We supply maintenance crews in power plants and switchrooms, who work in noise of 90 to 110 dB and put on and take off their hearing protection all day.
We need folding over-the-head earmuffs, without electronics, that they can carry on the belt.

1. Volume: 150,000 a year.
2. Noise: a rating (SNR) of at least 27 dB.
3. Standard: EN 352-1. On a head 145 mm wide, the clamping force is at most 14 N and the cushion pressure at most 4,500 Pa.
4. Fit: heads 145 mm wide and 115 to 140 mm from crown to ear. The wearer sets the size by hand, and the setting stays until it is changed.
5. Ear room: a clear opening of at least 55 x 35 mm, and 18 mm of depth in wear.
6. Carrying: folded, they fit a belt pouch 135 x 115 x 105 mm inside, with the ear openings covered against dirt.
7. Mass: at most 300 g.
8. Electrical safety: no conductive part anywhere.
9. Life: they can be opened to 200 mm between the cushions 1,000 times without damage.
10. Hygiene: the wearer changes the ear cushions, and anything inside the cups that soaks up sweat, twice a year without tools.
11. Cost: at most €4.00 a pair, assembled, without packing.
12. Maker: a plastics moulder with hand assembly. No mould may have more than two side movements, and its presses take soft sheet up to 12 mm thick.

# The design

## A head 145 mm wide and a pouch 135 mm tall

On a middle-sized head the ear is 130 mm below the crown. With 3.7 mm of pad and half the band's thickness, the clamping force acts 135 mm below the band's middle line. I aim for 11 N there, because a shorter head shortens the lever and raises the force towards the 14 N limit. The crown then carries 11 × 135 = 1,490 N mm.

The pressure limit sizes the cushion: 14 N at 4,500 Pa needs 3,110 mm² of contact. A cup of 100 x 78 mm gives a contact ring about 13 mm wide and 238 mm long, or about 3,100 mm². That falls just short. A larger cup would make the folded earmuffs bigger and heavier, so the cushion's face must grow 2 mm inward instead, to about 3,480 mm², or 4,000 Pa at 14 N.

| Choice | Option | Result |
| --- | --- | --- |
| Layout | Band that does not fold | 115 + 50 + 6 = 171 mm tall at its shortest; too tall |
| | Band hinged at the crown | Halves still 171 mm tall, with a joint at the greatest bending moment |
| | **Cups fold up into the arch** | 103 x 91 x 120 mm |
| Spring | Steel strip | Conducts |
| | ABS strip | Prone to stress cracking under lasting strain, sweat and skin oil |
| | **Acetal strip** | Springy and insulating, but relaxes slowly |
| Cup | One moulding | The inward seat for the cushion traps the core |
| | **Shell and ring, welded** | Both release from their moulds |

## One plastic strip does the clamping

The band is 44 mm wide and 2.7 mm thick at its middle, with a second moment of area of about 55 mm⁴. In wear the stress is 1,490 × 1.35 / 55 = 37 MPa, or 1.3% strain at 2,800 MPa. Opened to 200 mm with the sleeves in, I estimate 22 N and 2% strain. The clamping force will fall somewhat with use. I accept that, since metal is ruled out. But a slack band lets noise in, and a stiffer one would break the 14 N limit on short heads. So aged bands must pass the noise test at the 140 mm size, and the age at which they still pass sets the replacement date, which is printed in the sunk panel of one cup shell in each pair.

## Sizing along a curved leg

Each leg of the band is one arc, so a sleeve can slide along it. The travel is 21 degrees at 96.5 mm radius, or 35 mm. Up to five lips a side hold the sleeve on the band's stepped edges, fewer as it is drawn out. A sprung tongue presses a pawl into ten shallow notches 3.5 mm apart, and into a deep last notch that stops the sleeve coming off.

For folding, the sleeves are drawn fully out. The upper edge of each cup then lies 57.7 mm from the centre of the crown's arc and dents the foam pad, whose face is at 56.3 mm, by about 1.4 mm. One notch less would raise the cups another 2.3 mm, against the pad's backing at 59.3 mm. The cup's back is curved to 93 mm radius and nests inside the leg's 93.8 mm arc.

## A hinge that the head holds open

The yoke swings 110 degrees, inward and down. A web between its ears then meets the neck of the sleeve's lug. The head pushes the yoke against this stop, so no latch is needed. I rate the stop at 1.2 N m, which is 20 N on the 59 mm between hinge and cup pivot. The neck is 20 mm wide and 4 mm thick, so it bends at 1,200 / (20 × 4² / 6) = 23 MPa. A small sprung leaf clicks at both ends of the swing and keeps the yoke from flopping.

While the yoke swings, the cup turns the other way on two studs so that its cushion keeps facing inward. Its farthest edge sweeps 51 mm from the pivot, and the fork's inside stands 52 mm away. The same pivot lets the cup follow the side of the head.

## Keeping noise out of a cup that opens

The shell's wall is 3 to 3.5 mm thick. Two foam liners damp the air inside: a ring 8 mm thick round the ear and a 12 mm slab behind it, the thickest that the presses take. Both pull out through the opening.

The cushion is a PVC skin over soft foam, welded to a flat carrier. Four hooks hold the carrier, and their holding faces slope at 40 degrees so that a pull releases them. A gasket, squeezed from 2 to 1.5 mm, seals the carrier to the cup. The stud sockets and the cushion's vents lie outside it, so they do not leak into the cup.

## Pieces and how they are made

The price rules out screws and handed parts. Left and right share every tool, and the joints are snaps, welds and a little adhesive.

| Piece (count) | Material | Process and what it asks |
| --- | --- | --- |
| Headband (1) | Acetal | Moulded; thickest in the middle for draft, a side core for each track, gate at a tip |
| Sleeve (2) | Acetal | Moulded; a window over each lip, two side cores for the eye |
| Yoke (2) | Acetal | Moulded; studs on the parting, two side cores for the bore |
| Hinge pin (2) | Nylon (PA6) | Moulded lying down; no side core |
| Pad backing (1) | Nylon (PA6) | Moulded; even wall |
| Cup shell (2) | ABS | Moulded; even wall, open mouth; date printed on one |
| Spacer ring (2) | ABS | Moulded; a window at each hook, two side cores for the sockets |
| Cushion carrier (2) | Rigid PVC | Die cut; flat |
| Cushion skin (2) | Soft PVC film | Vacuum formed, high-frequency welded; flat flanges |
| Cushion core (2) | Soft polyether foam | Moulded to fill the skin |
| Ring and back liners (2 each) | Polyether foam | Die cut; one thickness each |
| Seat gasket (2) | Closed-cell EPDM foam | Die cut, self-adhesive |
| Head pad (1) | Polyether foam | Pressed in a heated mould; rounded pillows |

Nothing is bought as a finished part; film, sheet and foam are bought as stock.

## From loose pieces to a folded pair

1. Lay the core in the skin, cover it with the carrier and weld both flanges.
2. Print the replacement date on one shell of the pair. Weld ring to shell, tuck in the liners, stick in the gasket and click on the cushion.
3. Spring each fork open and snap in its cup.
4. Glue the pad to its backing, and bow it under the band's two keys.
5. Push the sleeves on until the pawls catch.
6. Spring each leg open, set the yoke on its lug and press in the pin.

## Against the brief

The model below still lacks the thicker head pad, the wider cushion face and a hinge proven for 1.6 N m; all three hold up its release.

1. **Volume:** not shown yet. Every process suits 150,000 a year, but mould cavities and assembly hours have to be worked out.
2. **Noise:** to be tested.
3. **Force and pressure:** to be tested. I estimate 11 N and 3,600 Pa at the middle size, but 14 N and 4,500 Pa with the sleeves in, which leaves no margin. The wider cushion face eases the pressure; the band's thickness must be set from forces measured at both ends of the travel. Fully out, the force may fall to about 8 N, and the seal is weakest there. The rest of EN 352-1, such as the drop and ignition tests, is still open.
4. **Fit:** missed at the short end. The travel covers 114 to 146 mm if nothing gives. With the give of sleeve, hinge and fork I expect 118 to 151 mm, so a 115 mm head falls about 3 mm short. The head pad must be 4 mm thicker, to lift the band with 1 mm left for the foam's own give. Whether a 115 mm head then fits, and whether the foam recovers after the folded cups squeeze it from 7 to 1.6 mm, has to be tested. Each cup hangs on its notch with only about 1 N, but whether the setting survives being pulled on and off all day is to be tested. Moving a sleeve takes about 7 to 14 N off the head but 25 to 35 N in wear, so the size is best set with the muffs off.
5. **Ear room:** met; 65 x 43 mm at the narrowest, against 55 x 35 mm, and 23 mm deep less up to 3 mm of cushion give, so 20 mm against 18 mm.
6. **Carrying:** met in size; 103 x 91 x 120 mm in a pouch of 115 x 105 x 135 mm, with the cushions face to face when new. A band that has taken a set may part them, which must be measured on aged bands.
7. **Mass:** met by estimate, at about 225 g; the 276 g entered in the specification is also within the limit of 300 g.
8. **Electrical safety:** met; every piece is plastic or foam.
9. **Life:** not yet met, and to be tested. With the sleeves in, 22 N on the 59 mm arm is 1.3 N m, slightly over the stop's rating. The hinge pin is the piece that I trust least. As the 22 N is an estimate, the hinge must be rated for 1.6 N m: its neck bears that at 30 MPa, against a yield of about 65 MPa, but the yoke's web, 2 mm thick at the stop, has to be worked out, and so does the pin, which may need a stronger plastic. A thicker pin would thin the eye round it, whose wall is only 1.6 mm.
10. **Hygiene:** no tools are needed; the pull is to be tested. I expect about 33 N straight off, and less when peeled.
11. **Cost:** not costed, which has to be done before release. Shared left and right tools, snap joints and die-cut soft parts serve it.
12. **Maker:** met; no mould has more than two side movements, and the thickest cut foam is 12 mm.

design.py (build123d, millimetres) builds the pieces and their assembly, and ends with product, the parts list, where each made piece names the folder of its shop programs. Its other words: bodies: what moves as one, the first standing still; joins: how the copies of a body hold; joints: a tree, each at 0 in the pose drawn; flexible: thin and springy; stops: copies that meet at the end of a range; followers: pushed along until they touch; order: each copy with the way it comes from, and how far; show: about six seconds of the product at work; stands: false if it is held, hung or bolted down; set: formed after fitting; limbs: a latch, tab or flap that bends as part of its piece; yearly: how many are made in a year; spec: the ratings, loads, sizes and flows of such a product.

FILE: design.py
"""Folding passive earmuff, drawn folded, with its sleeves pulled out and its band relaxed."""
from math import atan2, cos, degrees, hypot, radians, sin, tan

from build123d import *


# Headband: radii are those of its inner face; angles on a leg count downward from level
crown_r, shoulder_r, leg_r = 60, 17, 93.8
crown_angle, leg_start = 30, -24.5
band_t, edge_t, step_t, rib_r = 2.7, 2.2, 1, 0.7
band_turn = 45  # the band lies diagonally in its own frame
band_w, step_w, face_draft, leg_end = 44, 1.8, 0.18, 10
track_w, track_depth, notches, notch_depth, notch_l, stop_angle = 6.6, 0.8, 10, 1.1, 3.2, 8.6
travel = 21  # of a sleeve, in degrees: 35 mm, for heads 114 to 146 mm from crown to ear (EN 352-1: 115, 130 and 140)

# Head pad: foam on a thin backing, which shows as a flange round it
pad_t, backing_t, flange_w, pillows, pillow_angle, groove_depth = 3, 0.7, 0.7, 7, 9.1, 1.2
backing_w = 40
key_w, key_h, key_l, key_lip = 6, 1.9, 1.6, 2
pad_r = crown_r - backing_t
pad_angle = pillows * pillow_angle / 2
key_angle = pad_angle - degrees((flange_w + key_l) / crown_r)

# Sleeve: it runs on the arc of a leg, and its X axis points outward at mid_angle
sleeve_in, sleeve_out, sleeve_crown = 92.6, 98.8, 0.9
mouth_angle, foot_angle, mid_angle = -3, 32.6, 15
play, side_wall = 0.2, 3
lip_angles, lip_l = (3, 9, 15, 21, 27), 6
tongue_w, tongue_l, tongue_t, slot_w, pawl_l, pawl_h = 14, 13, 1.5, 1.2, 0.7, 2.2  # 10 N from notch to notch, 13 N out of the last
lug_w, eye_r, neck_t = 20, 3.6, 4
sleeve_w = band_w + 2 * (play + side_wall)
track_r = leg_r + band_t
tongue_r = sleeve_out + sleeve_crown - tongue_t

# Hinge
hinge_r, hinge_angle, knuckle_r, nub_r, head_d = 96, 36.4, 5.4, 6, 7.2
fold = 110  # swing of a yoke: on an average head it then hangs plumb, and the knuckle stays clear of the skull
spread = 50  # swing of a leg that opens the muff to 200 mm at half travel, with the give of hinges and cushions
worn = 40.3  # and on a head 145 mm wide and 130 high
knuckle_w, bore_d, head_h, pin_slot_l = 46, 4, 2, 7.5
leaf_w, leaf_root, leaf_tip, leaf_y, click_h, click_angle = 8, 5, -2, -4.6, 0.55, 258  # detent in the yoke's web, about 100 N mm
catch, split_w, nose_l = 0.4, 1.6, 1.6  # snap heads of pins and studs
stud_grip, grip_l = 0.15, 1  # each prong of a stud is drawn so far into its socket: they brake the cup with about 24 N mm

# Cup: Z runs outward from the rim of the spacer ring, X is the long axis of the oval
cup_a, cup_z, oval_angle = 50, 63.5, 55
cup_b, wall = 39, 3.5
cushion_h, cushion_r = 8, 5
inner_r, under_r, cushion_lean, film, weld_flange, carrier_t, vent_d = 3, 4, 0.5, 0.25, 1.7, 1.5, 3
spacer_h, wedge_angle, rim_in = 11.2, 5, 0.4
carrier_z, seat_t, outer_lip, inner_lip, ear_inset, cut_play = 2, 3.5, 1.45, 16.3, 17.5, 0.3
hook, hook_w, hook_angle, finger_l = 1.1, 5, 40, 14
gasket_inset, gasket_w, gasket_t, gasket_room = 11.3, 3, 2, 1.5  # drawn free; its groove squeezes it by a quarter
weld_w, weld_h, weld_melt = 1.1, 1, 0.3
pivot_z, socket_d, boss_w, boss_l = 7, 5, 9.4, 7
ring_t, ring_a, ring_b, ring_x, ring_inset = 8, 45, 32, -2, 15
liner_t, liner_a, liner_b, liner_x = 12, 33.3, 27.6, -1.6
seat_z = carrier_z + carrier_t
seat_back = seat_z + seat_t
carrier_insets = (outer_lip + cut_play, inner_lip - cut_play)
cushion_foot = (carrier_insets[0] + weld_flange, carrier_insets[1] - weld_flange)
gasket_insets = (gasket_inset - gasket_w / 2, gasket_inset + gasket_w / 2)
vent_places = [(x * (cup_a - 7), 0) for x in (1, -1)]  # the cushion breathes outside the gasket

# Cup shell, from its seam: height, reach downward, reach upward and half width of each oval
dome_rows = [(0, 50.4, 50, 39), (5, 49.2, 48, 38.2), (10, 45.8, 45.3, 36.3), (15, 38.5, 42, 33),
             (20, 28, 37.5, 28), (24, 18, 33, 22.5), (28, 7, 27.5, 16)]
back_centre, back_r, back_crown_r = (5.4, -67), 93, 90
scoop_centre, scoop_r, scoop_crown_r = (59, 37), 30.8, 110
border_centre, border_r = (45.5, 26), 19
panel_corner, panel_slope, panel_r, panel_depth = (-27.5, 3.5), 11, 4, 0.5

# Yoke: X runs from the hinge to the cup's pivot; the edges of an arm as seen from the front
arm_front = [(12, -7.1), (27, -7.9), (47, -6.4), (63.5, -2.9)]
arm_tip = (70, 7.6)
arm_back = [(53.5, 9.4), (49.5, 5.4), (42, 1.9), (31, -0.2), (20.5, -0.8), (12, -0.4)]
tip_bevel = Vector(-1.6, 2.2, 1.7)
arm_gap, arm_t, arm_crown = 2, 4, 0.5
tip_pad = [(37, -4.5), (42.5, -1.3), (54, 0.6), (75, 0.6)]  # how far the tips stand beyond the arms


def polar(radius, angle):
    return Vector(radius * cos(radians(angle)), radius * sin(radians(angle)))


# Places on the left side, as x and z of the product
shoulder = polar(crown_r - shoulder_r, 90 + crown_angle)
leg_offset = shoulder + polar(leg_r - shoulder_r, leg_start)
leg_centre = Vector(leg_offset.X, nub_r + polar(hinge_r, hinge_angle).Y)
crown_z = leg_centre.Y - leg_offset.Y
hinge = leg_centre - polar(hinge_r, hinge_angle)
pivot = Vector(-cushion_h - pivot_z, cup_z)
arm_l = (pivot - hinge).length
arm_angle = degrees(atan2(pivot.Y - hinge.Y, pivot.X - hinge.X))

# Places on the sleeve and on the cup
eye = polar(hinge_r, hinge_angle - mid_angle)
pawl = polar(track_r, stop_angle - mid_angle)
seam = Pos(0, 0, spacer_h) * Rot(0, wedge_angle, 0)
rim = Plane(origin=(0, cup_b, 0), x_dir=(0, -1, 0), z_dir=(-1, 0, 0))  # sections of oval rings: x inward, y away from the head


def both_sides(half):
    """A closed outline from its half above the x axis."""
    return half + [(x, -y) for x, y in half[::-1] if y]


def oval_radii(a, b):
    """End and side radius of a four-arc oval with half axes a and b."""
    c, s, _ = polar(1, oval_angle)
    apart = (a - b) / (c + s - 1)
    return a - apart * c, b + apart * s


def oval(a, b):
    end_r = oval_radii(a, b)[0]
    x, y, _ = Vector(a - end_r, 0) + polar(end_r, oval_angle)
    with BuildSketch() as outline:
        with BuildLine():
            ThreePointArc((x, y), (0, b), (-x, y))
            ThreePointArc((-x, y), (-a, 0), (-x, -y))
            ThreePointArc((-x, -y), (0, -b), (x, -y))
            ThreePointArc((x, -y), (a, 0), (x, y))
        make_face()
    return outline.sketch


def cup_oval(inset=0):
    return oval(cup_a - inset, cup_b - inset)


def make_headband():
    half, step = band_w / 2, band_w / 2 - step_w
    pitch, floor = travel / notches, pawl_l + 0.1
    pawl_angle = 180 + stop_angle - degrees(pawl_l / 2 / track_r)
    with BuildPart() as band:
        with BuildLine() as path:
            crown = JernArc((0, crown_r), (-1, 0), crown_r, crown_angle)
            corner = JernArc(crown @ 1, crown % 1, shoulder_r, 90 - crown_angle + leg_start)
            JernArc(corner @ 1, corner % 1, leg_r, leg_end + 1 - leg_start)
        with BuildSketch(Plane.YZ.shift_origin((0, crown_r, 0))):  # stepped edges; thickest in the middle, for draft
            Polygon(*both_sides([(band_t, 0), (band_t - face_draft, step - 0.4), (edge_t + 0.05, step), (edge_t, half),
                                 (step_t + 0.05, half), (step_t, step), (face_draft, step), (0, 0)]), align=None)
        sweep(path=path.wire())
        for side in (1, -1):  # level tip, with draft
            split(bisect_by=Plane(leg_offset - polar(track_r, leg_end), z_dir=(0, 1, side * 0.02)))
        with BuildSketch():  # sunk track
            with BuildLine():
                CenterArc(leg_offset, track_r, pawl_angle, -travel - pitch / 2)
            trace(line_width=2 * track_depth)
            with Locations(leg_offset):
                with PolarLocations(track_r, notches, pawl_angle - pitch, pitch - travel, endpoint=True):  # shallower than the pawl, which stays sprung in them
                    Polygon(*both_sides([(0.1 - track_depth, notch_l / 2), (-notch_depth, floor / 2)]), align=None)
                with PolarLocations(track_r, 1, 180 + stop_angle):  # the deep last notch holds the sleeve for folding; its square end is the outer stop, which the pawl still meets with the band spread wide
                    Polygon((0.5, 0), (-pawl_h, 0), (-pawl_h, -floor), (0, -floor - pawl_h), (0.5, -floor - pawl_h), align=None)
        extrude(amount=track_w / 2, both=True, mode=Mode.SUBTRACT)
        with BuildSketch(Plane.XY.offset(step), Plane.XY.offset(-half)):  # lead-in for the sleeve's lips
            with Locations(leg_offset), PolarLocations(leg_r + step_t, 1, 180 + leg_end):
                Polygon((1.1, 0.8), (-0.5, 0.8), (-0.5, -2), align=None)
        extrude(amount=step_w, mode=Mode.SUBTRACT)
        with BuildSketch():  # rib at the end of the head pad
            with PolarLocations(crown_r - 0.1, 1, 90 + pad_angle + degrees((rib_r + play) / crown_r)):
                Circle(rib_r)
        extrude(amount=backing_w / 2, both=True, taper=0.6)
        with BuildSketch():  # hooked key: the pad's backing is bowed, and springs out under its lip
            with PolarLocations(crown_r, 1, 90 + key_angle):
                Polygon((0.5, 0), (-backing_t - 0.1, 0), (0.7 - key_h, -key_lip), (-key_h, -key_lip), (-key_h, key_l - 0.6), (0.5, key_l), align=None)
        extrude(amount=key_w / 2, both=True)
        mirror(about=Plane.YZ)
    return Part([band.solid().rotate(Axis.Z, band_turn)])


def key_notches(reach):
    """A notch in each end of the pad, from reach short of a key's stem."""
    with BuildPart() as slots:
        with BuildSketch():
            with PolarLocations(pad_r, 1, 90 + key_angle), Locations((0, -reach)):
                Rectangle(3 * pad_t, 4 * key_lip, align=(Align.CENTER, Align.MIN))
        extrude(amount=key_w / 2 + play, both=True)
        mirror(about=Plane.YZ)
    return slots.part


def make_pad_backing():
    with BuildPart() as backing:
        with BuildSketch(Plane.XZ.rotated((0, 0, 90 - pad_angle))):
            with Locations((crown_r - backing_t / 2, 0)):
                Rectangle(backing_t, backing_w)
        revolve(axis=Axis.Z, revolution_arc=2 * pad_angle)
        add(key_notches(0), mode=Mode.SUBTRACT)
    return backing.part


def make_head_pad():
    half, end = backing_w / 2 - flange_w, pad_angle - degrees(flange_w / pad_r)
    with BuildPart() as pad:
        with BuildSketch(Plane.XZ.rotated((0, 0, 90 - end))) as section:
            Polygon(*both_sides([(pad_r, half), (pad_r - pad_t, half - 0.3)]), align=None)
            fillet(section.vertices().group_by(Axis.X)[0], 1.5)
        revolve(axis=Axis.Z, revolution_arc=2 * end)
        with BuildSketch():  # cross grooves between the pillows
            with PolarLocations(pad_r - pad_t, pillows + 1, 90 - pad_angle, 2 * pad_angle, endpoint=True):
                Polygon(*both_sides([(-0.5, 1.8), (0.3, 0.7), (groove_depth, 0.3)]), align=None)
        extrude(amount=backing_w, both=True, mode=Mode.SUBTRACT)
        add(key_notches(key_lip + play), mode=Mode.SUBTRACT)
    return pad.part


def lip_windows():
    """The openings in the sleeve's back through which its lips are moulded."""
    across = band_w / 2 + play - step_w / 2
    with BuildPart() as windows:
        with BuildSketch(Plane.YZ.offset(sleeve_in - 2)):
            with Locations([(polar(leg_r, angle - mid_angle).Y, side * across) for angle in lip_angles for side in (1, -1)]):
                Rectangle(lip_l + 0.2, step_w + 0.2)
        extrude(amount=12, taper=-1)
        Cylinder(leg_r + step_t - play, 2 * sleeve_w, rotation=(0, 0, 180), mode=Mode.SUBTRACT)
    return windows.part


def tongue_relief(margin=0):
    """The room under the sleeve's tongue, which thins it."""
    with BuildPart() as relief:
        with BuildSketch(Plane.YZ):
            with Locations((pawl.Y + (slot_w - tongue_l) / 2, 0)):
                Rectangle(tongue_l + slot_w + 2 * margin, tongue_w + 2 * (slot_w + margin))
        extrude(amount=sleeve_out)
        Cylinder(tongue_r + margin, sleeve_w, mode=Mode.INTERSECT)
    return relief.part


def click_tooth(gap):
    """The detent's tooth, with x outward from the face of the sleeve's eye, wider by gap at each flank."""
    return both_sides([(1.8, 2.9 + gap), (-click_h, 0.15 + gap)])


def make_sleeve():
    half, channel = sleeve_w / 2, band_w / 2 + play
    back = track_r + play
    start = Plane.XZ.rotated((0, 0, mouth_angle - mid_angle - 1))
    with BuildPart() as sleeve:
        with BuildSketch(start) as section:
            with BuildLine():
                ThreePointArc((sleeve_out, half), (sleeve_out + sleeve_crown, 0), (sleeve_out, -half))
                Polyline((sleeve_out, -half), (sleeve_in, 0.15 - half), (sleeve_in, half - 0.15), (sleeve_out, half))
            make_face()
            fillet(section.vertices().group_by(Axis.X)[-1], 1)
        revolve(axis=Axis.Z, revolution_arc=foot_angle - mouth_angle + 1)
        split(bisect_by=Plane.XZ.offset(-polar(sleeve_out - 1, foot_angle - mid_angle).Y))
        with BuildPart(mode=Mode.SUBTRACT):  # channel for the band; its closed end is the inner stop
            with BuildSketch(start):
                Polygon(*both_sides([(sleeve_in - 1, channel + 0.08), (back - 0.1, channel), (back, track_w / 2)]), align=None)
            revolve(axis=Axis.Z, revolution_arc=foot_angle - mouth_angle + 1)
            split(bisect_by=Plane(polar(track_r, leg_end + travel - mid_angle), z_dir=polar(1, 269)))
        with BuildSketch(Location((0, 0, channel - step_w), 180)):  # lips behind the band's stepped edges
            Circle(leg_r + step_t - play)
            Circle(sleeve_in + 0.1, mode=Mode.SUBTRACT)
            with Locations([-polar(leg_r, angle - mid_angle) for angle in lip_angles]):
                Rectangle(10, lip_l, mode=Mode.INTERSECT)
        mirror(extrude(amount=step_w + 0.5), Plane.XY)
        add([lip_windows(), tongue_relief()], mode=Mode.SUBTRACT)
        with BuildSketch(Rot(0, 0, mouth_angle - mid_angle)):  # slanted mouth
            with BuildLine():
                lead = ThreePointArc((sleeve_in - 1, 6.6), (sleeve_in + 2.4, 4.2), (back + 0.1, 0))
                Polyline(lead @ 1, (back + 0.6, 0), (sleeve_out + 2, 4.6), (sleeve_out + 2, -3), (sleeve_in - 1, -3), lead @ 0)
            make_face()
        extrude(amount=sleeve_w, both=True, mode=Mode.SUBTRACT)
        with BuildSketch(Pos(pawl)):  # pawl: a ramp toward the notches, a square face toward the stop
            Polygon((2, 0), (-pawl_h, 0), (-pawl_h, -pawl_l), (2, -pawl_l - pawl_h - 2), align=None)
        extrude(amount=track_w / 2 - 2 * play, both=True)
        with BuildSketch(Plane.YZ.offset(back)):  # slot that frees the sprung tongue
            with Locations((pawl.Y - tongue_l, 0)):
                Rectangle(tongue_l + slot_w, tongue_w + 2 * slot_w, align=(Align.MIN, Align.CENTER))
                Rectangle(tongue_l, tongue_w, align=(Align.MIN, Align.CENTER), mode=Mode.SUBTRACT)
        extrude(amount=5, both=True, mode=Mode.SUBTRACT)
        with BuildSketch(Location(eye, hinge_angle - mid_angle)):  # hinge lug
            Circle(eye_r)
            Rectangle(neck_t, nub_r + 1, align=(Align.CENTER, Align.MAX))
            Circle(bore_d / 2, mode=Mode.SUBTRACT)
        extrude(amount=lug_w / 2, both=True)
        fillet(sleeve.edges().filter_by(Axis.Z).sort_by_distance(eye + polar(nub_r + 1, hinge_angle - mid_angle - 108))[0], 1)  # root of the neck
        with BuildSketch():  # notches in which the yoke clicks shut and open
            with Locations(eye), PolarLocations(eye_r, 2, click_angle + arm_angle - 180 - mid_angle, -fold, endpoint=True):
                Polygon(*click_tooth(0.05), align=None)
        extrude(amount=leaf_w / 2 + 2 * play, both=True, mode=Mode.SUBTRACT)
    return sleeve.part


def fork_outline(inset):
    """The yoke seen from the side of the head, smaller all round by inset."""
    gap, out = arm_gap + inset, arm_gap + arm_t - inset
    with BuildSketch() as fork:
        with Locations((arm_l, 0)):
            add(cup_oval(-out))
        Polygon(*both_sides([(x, cup_b + out + y) for x, y in tip_pad]), align=None)
        Rectangle(6 * nub_r, knuckle_w - 2 * inset)
        fillet([v for v in fork.vertices() if (v.X > 0 and abs(abs(v.Y) - knuckle_w / 2) < 1) or tip_pad[0][0] < v.X < arm_l], 2)
        with Locations((arm_l, 0)):
            add(cup_oval(-gap), mode=Mode.SUBTRACT)
            Rectangle(2 * arm_l, 2 * (cup_b + gap), align=(Align.MIN, Align.CENTER), mode=Mode.SUBTRACT)
    return fork.sketch


def lug_room():
    """What the sleeve's lug sweeps in the yoke; its two ends are the hinge's stops."""
    neck = 90 + hinge_angle - arm_angle
    with BuildPart() as room:
        with BuildSketch():
            Circle(eye_r + 2 * play)
            Polygon((0, 0), *[polar(2 * nub_r, neck + fold * k / 3) for k in range(4)], align=None)
            for angle in (neck, neck + fold):
                Rectangle(2 * nub_r, neck_t, rotation=angle, align=(Align.MIN, Align.CENTER))
        extrude(amount=lug_w / 2 + play, both=True)
        with BuildSketch():  # room over the detent's leaf
            Polygon((leaf_tip - slot_w, leaf_y), (leaf_root, leaf_y), (leaf_root + 0.1, 0.6), (2 * nub_r, nub_r), (leaf_tip - slot_w, nub_r), align=None)
        extrude(amount=leaf_w / 2 + slot_w, both=True)
    return room.part


def yoke_pockets():
    """Pockets that core out the thick roots of the arms."""
    with BuildPart() as pockets:
        with BuildSketch(Plane.ZX.offset(1.8 - nub_r)):
            with Locations([(side * (lug_w + knuckle_w) / 4, knuckle_r + 0.6) for side in (1, -1)]):
                RectangleRounded(8.5, 4, 1.5)
        extrude(amount=2 * nub_r, taper=-1)
    return pockets.part


def snap_shank(hole_d, length, split_l, grip=0):
    """A shank that turns in its hole, with a split head below z = 0 that closes to pass it; with grip, its prongs stay sprung."""
    with BuildPart() as shank:
        with BuildSketch():
            Circle((hole_d - play) / 2)
        extrude(amount=length)
        if grip:
            with BuildSketch():
                SlotOverall(hole_d + 2 * grip, hole_d - play)
            extrude(amount=grip_l)
        with BuildSketch():
            SlotOverall(hole_d + 2 * (catch + grip), hole_d - play)
        extrude(amount=-nose_l, taper=22)
        with BuildSketch(Plane.XZ):
            SlotOverall(2 * split_l, split_w, rotation=90)
        extrude(amount=hole_d, both=True, mode=Mode.SUBTRACT)
    return shank.part


def make_yoke():
    down, bevel_z = 270 - arm_angle, cup_b + arm_gap + arm_t + tip_pad[-1][1] - tip_bevel.Z
    with BuildPart() as yoke:
        for y, inset in ((-12, arm_crown), (0, 0), (12, arm_crown)):  # crowned, for draft
            with BuildSketch(Plane.XZ.offset(y)):
                add(fork_outline(inset))
        loft()
        with BuildSketch() as side:
            with BuildLine():
                knuckle = CenterArc((0, 0), knuckle_r, 15, down - 38)
                nub = CenterArc((0, 0), nub_r, down, arm_angle)
                Spline(knuckle @ 1, nub @ 0, tangents=(knuckle % 1, nub % 0))
                Spline(nub @ 1, *arm_front, tangents=(nub % 1, (1, 0.25)))
                Polyline(arm_front[-1], arm_tip, arm_back[0])
                Spline(*arm_back, knuckle @ 0)
            make_face()
            for corner, radius in ((arm_front[-1], 4), (arm_tip, 1.5), (arm_back[0], 2), (knuckle @ 0, 1.5)):
                fillet(side.vertices().sort_by_distance(corner)[0], radius)
        extrude(amount=2 * cup_b, both=True, mode=Mode.INTERSECT)
        fillet(yoke.edges(), 1)
        with BuildPart(mode=Mode.SUBTRACT):  # bevel round the front edges of the tip
            with BuildSketch(Pos(0, 0, bevel_z)):
                Rectangle(3 * arm_l, arm_l)
            extrude(amount=arm_t)
            extrude(Pos(play, -play, bevel_z) * side.sketch, 2 * tip_bevel.length, dir=tip_bevel, mode=Mode.SUBTRACT)
        add([lug_room(), yoke_pockets()], mode=Mode.SUBTRACT)
        with BuildSketch(Plane.XZ):  # slot that frees the detent's leaf
            with Locations((leaf_root, 0)):
                Rectangle(leaf_root - leaf_tip + slot_w, leaf_w + 2 * slot_w, align=(Align.MAX, Align.CENTER))
                Rectangle(leaf_root - leaf_tip, leaf_w, align=(Align.MAX, Align.CENTER), mode=Mode.SUBTRACT)
        extrude(amount=2 * nub_r, mode=Mode.SUBTRACT)
        with BuildSketch():  # its tooth
            with PolarLocations(eye_r, 1, click_angle):
                Polygon(*click_tooth(0), align=None)
            split(bisect_by=Plane.YZ.offset(leaf_tip))
        extrude(amount=leaf_w / 2, both=True)
        Cylinder(bore_d / 2, knuckle_w, mode=Mode.SUBTRACT)
        with Locations((0, 0, knuckle_w / 2), (0, 0, -knuckle_w / 2)):
            Cylinder(head_d / 2 + play, 2 * head_h, mode=Mode.SUBTRACT)
        with Locations((arm_l, 0, cup_b - wall - play)):  # stud that snaps behind the wall of the cup
            add(snap_shank(socket_d, wall + arm_gap + 1, wall + arm_gap - play, stud_grip))
        split(bisect_by=Plane.XY)
        mirror(about=Plane.XY)
    return yoke.part


def make_hinge_pin():
    grip = knuckle_w / 2 - head_h
    with BuildPart() as pin:
        with BuildSketch(Plane.XY.offset(grip)):
            Circle(head_d / 2)
        extrude(amount=head_h)
        fillet(pin.edges().sort_by(Axis.Z)[-1], 0.4)
        with Locations((0, 0, -grip - 2 * play)):  # it snaps behind the far ear
            add(snap_shank(bore_d, 2 * (grip + play), pin_slot_l))
    return pin.part


def crowned_wheel(centre, radius, crown, hollow):
    """A wheel about the cup's width axis, with a tread that bulges or is hollow by the radius crown."""
    x, z = centre
    with BuildPart() as wheel:
        with BuildSketch(Plane(origin=(x, 0, z))):
            Rectangle(radius + 15, 2 * cup_b + 10, align=(Align.MIN, Align.CENTER))
            with Locations((radius + (crown if hollow else -crown), 0)):
                Circle(crown, mode=Mode.SUBTRACT if hollow else Mode.INTERSECT)
        revolve(axis=Axis((x, 0, z), (0, 1, 0)))
    return wheel.part


def dome(inset):
    """The solid form of the cup shell, with its crowned back and its scoop, smaller all round by inset."""
    with BuildPart() as body:
        for i, row in enumerate(dome_rows):
            below, above = dome_rows[max(i - 1, 0)], dome_rows[min(i + 1, len(dome_rows) - 1)]
            slopes = [(above[k] - below[k]) / (above[0] - below[0]) if i else 0 for k in (1, 2, 3)]
            low, high, wide = (size - inset * hypot(1, slope) for size, slope in zip(row[1:], slopes))
            with BuildSketch(Plane(origin=((high - low) / 2, 0, row[0]))):
                add(oval((high + low) / 2, min(wide, (high + low) / 2 - 1)))
        loft()
        add(crowned_wheel(back_centre, back_r - inset, back_crown_r - inset, False), mode=Mode.INTERSECT)
        add(crowned_wheel(scoop_centre, scoop_r + inset, scoop_crown_r - inset, True), mode=Mode.SUBTRACT)
        if inset < 1:
            facets = [f for f in body.faces() if f.geom_type in (GeomType.TORUS, GeomType.REVOLUTION)]
            fillet([e for f in facets for e in f.edges()], 2.5 - inset)
    return body.part

def weld_tongue(gap, melt):
    """The tongue on the seam, wider by gap at each flank, under an energy director that melts down by melt."""
    _, low, high, wide = dome_rows[0]
    with BuildPart() as tongue:
        with BuildSketch(rim):
            with Locations((wall / 2, 0)):
                Polygon((-weld_w / 2 - gap, -0.3), (weld_w / 2 + gap, -0.3), (0.25 + gap, weld_h), (0, weld_h + melt), (-0.25 - gap, weld_h), align=None)
        sweep(path=oval((high + low) / 2, wide).wire())
    return tongue.part.moved(Pos((high - low) / 2, 0, 0))

def make_cup_shell():
    x, z = panel_corner
    with BuildPart() as panels:  # the sunk glossy panel at the bottom, and the border of the scoop
        with BuildSketch(Plane.XZ) as outline:
            Polygon((x - cup_a, z), (x, z), Vector(x, z) + polar(30, 90 - panel_slope), (x - cup_a, z + 30), align=None)
            fillet(outline.vertices().sort_by_distance(Vector(x, z))[0], panel_r)
            with Locations(border_centre):
                Circle(border_r)
        extrude(amount=cup_a, both=True)
        add(dome(panel_depth), mode=Mode.SUBTRACT)
    with BuildPart() as shell:
        add(dome(0))
        add(panels.part, mode=Mode.SUBTRACT)
        add(dome(wall), mode=Mode.SUBTRACT)
        add(weld_tongue(0.08, 0), mode=Mode.SUBTRACT)
    return shell.part


def round_the_opening(length, end, *corners):
    """A section, repeated at four places on the seat's inner lip, as far as end beyond the middle of a hook."""
    with BuildPart() as lengths:
        with BuildSketch(rim):
            with Locations((inner_lip, 0)):
                Polygon(*corners, align=None)
        sweep(path=cup_oval().wire())
        with BuildSketch(Plane.XY.offset(-1)):
            with PolarLocations(finger_l, 4), Locations((0, end)):
                Rectangle(cup_a, length, align=(Align.MIN, Align.MAX))
        extrude(amount=spacer_h, taper=-0.6, mode=Mode.INTERSECT)
    return lengths.part


def hook_windows():
    """The slots in the seat that free a sprung finger at each hook, and give the hook a sloped holding face, which lets go when a hand pulls the cushion off."""
    end, back, slope = hook_w / 2 + split_w, seat_back + 1, tan(radians(hook_angle))
    face = [(x, carrier_z - film + (x + cut_play) * slope) for x in (-hook - 0.3, 0.02)]
    along = round_the_opening(finger_l + split_w, end, *face, (0.08, back), (-hook - 0.5, back))
    return along + round_the_opening(split_w, end, (-0.5, -0.5), (2, -0.5), (2.2, back), (-0.6, back))


def stud_pockets():
    """The rooms for the heads of the studs; they open into the seat, outside the gasket."""
    r = socket_d / 2 + catch + play
    with BuildPart() as pockets:
        with BuildSketch(Plane.XY.offset(seat_z - 1)):
            with Locations((0, cup_b - wall + 0.1)):
                Rectangle(2 * r + 0.1, nose_l + 2 * play + 0.15, align=(Align.CENTER, Align.MAX))
        extrude(amount=pivot_z + r - seat_z + 1, taper=0.6)
        fillet(pockets.edges().filter_by(Axis.Y).group_by(Axis.Z)[-1], socket_d / 2)
        mirror(about=Plane.XZ)
    return pockets.part


def make_spacer_ring():
    top, gland = 2 * spacer_h, gasket_w / 2 + cut_play
    with BuildPart() as spacer:
        with BuildSketch(rim) as section:  # wall, and the seat between two lips
            Polygon((rim_in, 0), (rim_in + 0.5, 0), (outer_lip - 0.05, 0.6), (outer_lip, seat_z), (inner_lip - 0.05, seat_z), (inner_lip, 0),
                    (ear_inset - 0.15, 0), (ear_inset, seat_back), (wall + 0.15, seat_back), (wall - 0.2, top), (-rim_in, top), align=None)
            for corner in ((wall, seat_back), (ear_inset, 0), (ear_inset, seat_back)):
                fillet(section.vertices().sort_by_distance(Vector(corner))[0], 0.6)
            with Locations((gasket_inset, seat_z)):  # groove for the gasket
                Trapezoid(2 * gland, gasket_room, 87, align=(Align.CENTER, Align.MIN), mode=Mode.SUBTRACT)
        sweep(path=cup_oval().wire())
        add(round_the_opening(hook_w, hook_w / 2 - 0.2, (0.3, 0), (0, 0), (-hook, hook), (-hook, seat_z - 1), (0.3, seat_z - 1)))  # hooks for the carrier
        add(hook_windows(), mode=Mode.SUBTRACT)
        with BuildSketch(Plane.XY.offset(seat_z + 0.5)):  # bosses that shut the sockets off from the air in the cup
            with GridLocations(0, 2 * (cup_b - boss_l + 3), 1, 2):
                RectangleRounded(boss_w, 6, 1)
        extrude(amount=spacer_h, taper=1)
        split(bisect_by=Plane(seam), keep=Keep.BOTTOM)
        add(weld_tongue(0, weld_melt).moved(seam))
        add(stud_pockets(), mode=Mode.SUBTRACT)
        with Locations((0, cup_b, pivot_z), (0, -cup_b, pivot_z)):  # sockets for the yoke's studs
            Cylinder(socket_d / 2, 2 * (wall + play), rotation=(90, 0, 0), mode=Mode.SUBTRACT)
    return spacer.part


def cushion_section(inset):
    """The cushion, smaller all round by inset; it stands between the flanges of its skin and bulges over the outer one."""
    outer, inner, front = cushion_foot[0] + inset, cushion_foot[1] - inset, inset - cushion_h
    corners = {(inset, -0.2 - 0.6 * inset): under_r, (inset, front): cushion_r, (inner - cushion_lean, front): inner_r}
    with BuildSketch() as section:
        Polygon((outer, carrier_z), (outer, carrier_z - 0.5 - 0.6 * inset), *corners, (inner, carrier_z), align=None)
        for corner, radius in corners.items():
            fillet(section.vertices().sort_by_distance(Vector(corner))[0], radius - inset)
    return section.sketch


def make_cushion_skin():
    outer, inner = carrier_insets
    with BuildPart() as skin:
        with BuildSketch(rim):
            add(cushion_section(0))
            with Locations((outer, carrier_z)):  # flat flanges, welded to the carrier
                Rectangle(inner - outer, film, align=(Align.MIN, Align.MAX))
            add(cushion_section(film), mode=Mode.SUBTRACT)
        sweep(path=cup_oval().wire())
    return skin.part


def make_cushion_core():
    with BuildPart() as core:  # soft open-cell foam that fills the skin, and gives 2 to 3 mm on the head
        with BuildSketch(rim):
            add(cushion_section(film))
        sweep(path=cup_oval().wire())
    return core.part


def make_cushion_carrier():
    with BuildPart() as carrier:
        with BuildSketch():
            add(cup_oval(carrier_insets[0]))
            add(cup_oval(carrier_insets[1]), mode=Mode.SUBTRACT)
            with Locations(vent_places):
                Circle(vent_d / 2, mode=Mode.SUBTRACT)
        extrude(amount=carrier_t)
    return carrier.part


def make_seat_gasket():
    with BuildPart() as gasket:  # self-adhesive; it stays in its groove when the cushion is changed
        extrude(cup_oval(gasket_insets[0]) - cup_oval(gasket_insets[1]), amount=gasket_t)
    return gasket.part


def make_ring_liner():
    with BuildPart() as ring:  # its opening is wider than the seat's
        with BuildSketch():
            with Locations((ring_x, 0)):
                add(oval(ring_a, ring_b))
            add(cup_oval(ring_inset), mode=Mode.SUBTRACT)
        extrude(amount=ring_t)
    return ring.part


def make_back_liner():
    with BuildPart() as liner:
        extrude(oval(liner_a, liner_b), amount=liner_t)
    return liner.part


if __name__ == "__main__":
    front = Rot(90, 0, 0)
    sides = (Location(), Rot(0, 0, 180))
    cups = [side * Plane(origin=(-cushion_h, 0, cup_z), x_dir=(0, 0, 1), z_dir=(-1, 0, 0)).location for side in sides]
    sleeve, yoke, pin = make_sleeve(), make_yoke(), make_hinge_pin()
    shell, spacer, ring, liner = make_cup_shell(), make_spacer_ring(), make_ring_liner(), make_back_liner()
    gasket, carrier, core, skin = make_seat_gasket(), make_cushion_carrier(), make_cushion_core(), make_cushion_skin()
    assembly = Compound(children=[
        front * Location((0, crown_z), -band_turn) * make_headband(),  # Headband-1
        front * Pos(0, crown_z) * make_pad_backing(),  # Pad backing-1
        front * Pos(0, crown_z) * make_head_pad(),  # Head pad-1
        *[side * front * Location(leg_centre, 180 + mid_angle) * sleeve for side in sides],  # Sleeve
        *[side * front * Location(hinge, arm_angle) * yoke for side in sides],  # Yoke
        *[front * Pos(x, hinge.Y) * pin for x in (hinge.X, -hinge.X)],  # Hinge pin
        *[cup * seam * shell for cup in cups],  # Cup shell
        *[cup * spacer for cup in cups],  # Spacer ring
        *[cup * Pos(0, 0, seat_back) * ring for cup in cups],  # Ring liner
        *[cup * Pos(liner_x, 0, seat_back + ring_t) * liner for cup in cups],  # Back liner
        *[cup * Pos(0, 0, seat_z) * gasket for cup in cups],  # Seat gasket
        *[cup * Pos(0, 0, carrier_z) * carrier for cup in cups],  # Cushion carrier
        *[cup * core for cup in cups],  # Cushion core
        *[cup * skin for cup in cups],  # Cushion skin
    ])

# The band is the clamping spring: 11 N at 1.3% strain on an average head, and 22 N at 2% when opened to 200 mm with the sleeves in.
# It bends all along; each side swings as if about the middle of its shoulder
root = shoulder + polar(shoulder_r + band_t / 2, 90 + band_turn)
root_y = root.rotate(Axis.Z, band_turn).Y
leg_boxes = {"left": [[-leg_r, -leg_r, -band_w], [0, root_y, band_w]], "right": [[-root_y, 0, -band_w], [leg_r, leg_r, band_w]]}
tongue_box = [[sleeve_in, pawl.Y - tongue_l, -(tongue_w + slot_w) / 2], [sleeve_out + 2, pawl.Y + slot_w / 2, (tongue_w + slot_w) / 2]]
tongue_root = leg_centre + Vector(tongue_r - 2, pawl.Y - tongue_l).rotate(Axis.Z, 180 + mid_angle)
leaf_box = [[leaf_tip - slot_w / 2, -2 * nub_r, -(leaf_w + slot_w) / 2], [leaf_root, -bore_d / 2, (leaf_w + slot_w) / 2]]
leaf_hinge = hinge + Vector(leaf_root, (leaf_y - nub_r) / 2).rotate(Axis.Z, arm_angle)
cup_pieces = ("Cup shell", "Spacer ring", "Ring liner", "Back liner", "Seat gasket", "Cushion carrier", "Cushion core", "Cushion skin")
spread_out = {"left leg": spread, "right leg": spread}

bodies = {"band": ["Headband-1", "Pad backing-1", "Head pad-1"]}
joins = [["Head pad-1", "Pad backing-1", "glue"], ["Pad backing-1", "Headband-1", "snap"]]
order = [{"group": "pad", "steps": [{"put": ["Pad backing-1"]}, {"put": ["Head pad-1"], "from": [0, 0, -1], "travel": 30}]},
         {"put": ["Headband-1"]}, {"put": ["@pad"], "from": [0, 0, -1], "travel": 30}]
limbs, joints, stops, followers = [], [], [], []
for side, n, s in (("left", 1, 1), ("right", 2, -1)):
    Leg, Tongue, Leaf, Sleeve, Yoke, Pin = f"{side} leg", f"{side} tongue", f"{side} leaf", f"Sleeve-{n}", f"Yoke-{n}", f"Hinge pin-{n}"
    Shell, Spacer, Ring, Liner, Gasket, Carrier, Core, Skin = cup = [f"{piece}-{n}" for piece in cup_pieces]
    axis, inward, arc_centre = [0, s, 0], [s, 0, 0], [s * leg_centre.X, 0, leg_centre.Y]
    unfolded = spread_out | {f"{side} fold": fold}
    bodies |= {f"{side} sleeve": [Sleeve], f"{side} yoke": [Yoke, Pin], f"{side} cup": cup}
    joins += [[Spacer, Shell, "weld"],  # ultrasonic
              [Skin, Carrier, "weld"],  # high-frequency, on both flanges
              [Gasket, Spacer, "glue"], [Carrier, Spacer, "snap"],
              [Spacer, Yoke, "snap"], [Pin, Yoke, "snap"]]  # studs and pin are captive, but still turn
    limbs += [{"name": Leg, "of": "Headband-1", "box": leg_boxes[side], "at": [s * root.X, 0, crown_z + root.Y], "axis": axis, "range": [0, spread]},
              # the tongue's range is its lift from notch to notch; once, at assembly, it lifts further over the band's tip
              {"name": Tongue, "of": Sleeve, "box": tongue_box, "at": [s * tongue_root.X, 0, tongue_root.Y], "axis": axis, "range": [0, 6.7]},
              {"name": Leaf, "of": Yoke, "box": leaf_box, "at": [s * leaf_hinge.X, 0, leaf_hinge.Y], "axis": [0, -s, 0], "range": [0, 6]}]
    # A sleeve slides along the arc of its leg, which is given as a hinge at the arc's centre
    joints += [{"name": f"{side} size", "type": "hinge", "on": Leg, "moves": f"{side} sleeve", "at": arc_centre, "axis": axis,
                "range": [0, travel], "after": unfolded, "holds_by": [Tongue, Leg]},
               {"name": f"{side} fold", "type": "hinge", "on": f"{side} sleeve", "moves": f"{side} yoke", "at": [s * hinge.X, 0, hinge.Y], "axis": axis,
                "range": [0, fold], "after": spread_out, "holds_by": [Leaf, Sleeve]},
               {"name": f"{side} swivel", "type": "hinge", "on": f"{side} yoke", "moves": f"{side} cup", "at": [s * pivot.X, 0, pivot.Y], "axis": [0, -s, 0],
                "after": unfolded, "holds_by": [Yoke, Spacer]}]
    stops += [{"joint": f"{side} size", "at": 0, "between": [Tongue, Leg]}, {"joint": f"{side} size", "at": travel, "between": [Sleeve, Leg]},
              {"joint": f"{side} fold", "at": 0, "between": [Yoke, Sleeve]}, {"joint": f"{side} fold", "at": fold, "between": [Yoke, Sleeve]}]
    followers += [{"joint": Tongue, "between": [Tongue, Leg], "toward": -1}, {"joint": Leaf, "between": [Leaf, Sleeve], "toward": -1}]
    order += [{"group": f"{side} cushion", "steps": [{"put": [Skin]}, *({"put": [c], "from": [-s, 0, 0], "travel": 20} for c in (Core, Carrier))]},
              {"group": f"{side} cup", "steps": [{"put": [Shell]}, *({"put": [c], "from": inward, "travel": 40} for c in (Spacer, Liner, Ring, Gasket, f"@{side} cushion")),
                                                 {"put": [Yoke], "from": [-0.1 * s, 0, -1], "travel": 70}]},  # the fork is sprung open and shuts its studs into the sockets
              {"put": [Sleeve], "turn": {"at": arc_centre, "axis": [0, -s, 0], "angle": 20}, "from": [0, 0, -1], "travel": 30},
              {"put": [f"@{side} cup"], "from": [0, -1, 0], "travel": 100, "aside": {c: [-14 * s, 0, 3] for c in (Leg, Tongue, Sleeve)}},  # the leg is sprung open
              {"put": [Pin], "from": [0, -1, 0], "travel": 45}]

product = {
    "name": "Folding earmuff",
    "yearly": 150000,
    "pieces": {
        "Headband": {"folder": "headband", "material": "acetal (POM)", "finish": "#333335 plastic"},
        "Head pad": {"folder": "head_pad", "material": "foam", "finish": "#28282a plastic"},
        "Pad backing": {"folder": "pad_backing", "material": "PA6", "finish": "#28282a plastic", "flexible": True},
        "Sleeve": {"folder": "sleeve", "material": "acetal (POM)", "finish": "#333335 plastic"},
        "Yoke": {"folder": "yoke", "material": "acetal (POM)", "finish": "#333335 plastic"},
        "Hinge pin": {"folder": "hinge_pin", "material": "PA6", "finish": "#333335 plastic"},
        "Cup shell": {"folder": "cup_shell", "material": "ABS", "finish": "#2a2a2c plastic"},
        "Spacer ring": {"folder": "spacer_ring", "material": "ABS", "finish": "#f7b500 plastic"},
        "Ring liner": {"folder": "ring_liner", "material": "foam", "finish": "dark grey plastic"},
        "Back liner": {"folder": "back_liner", "material": "foam", "finish": "dark grey plastic"},
        "Seat gasket": {"folder": "seat_gasket", "material": "foam", "finish": "black plastic"},  # soft closed-cell EPDM, 20 kPa at a quarter
        "Cushion carrier": {"folder": "cushion_carrier", "material": "PVC", "finish": "black plastic"},
        "Cushion core": {"folder": "cushion_core", "material": "foam", "finish": "grey plastic"},
        "Cushion skin": {"folder": "cushion_skin", "material": "PVC", "finish": "#3c3c3e plastic", "flexible": True, "set": True},  # soft PVC film
    },
    "bodies": bodies, "joins": joins, "limbs": limbs, "joints": joints, "stops": stops, "followers": followers, "order": order,
    "show": [{"move": spread_out, "seconds": 1},
             {"move": {"left fold": fold, "left swivel": fold + spread}, "seconds": 1.5},
             {"move": {"right fold": fold, "right swivel": fold + spread}, "seconds": 1.5},
             {"move": {"left size": travel / 2, "right size": travel / 2}, "seconds": 1},
             {"move": {"left leg": worn, "right leg": worn, "left swivel": fold + worn + travel / 2, "right swivel": fold + worn + travel / 2}, "seconds": 1}],
    "stands": False,  # it is worn
    "spec": {"size": [103, None, 121], "grams": 276,
             "loads": [{"joint": "left fold", "newton_metres": 1.2}, {"joint": "right fold", "newton_metres": 1.2}]},
}
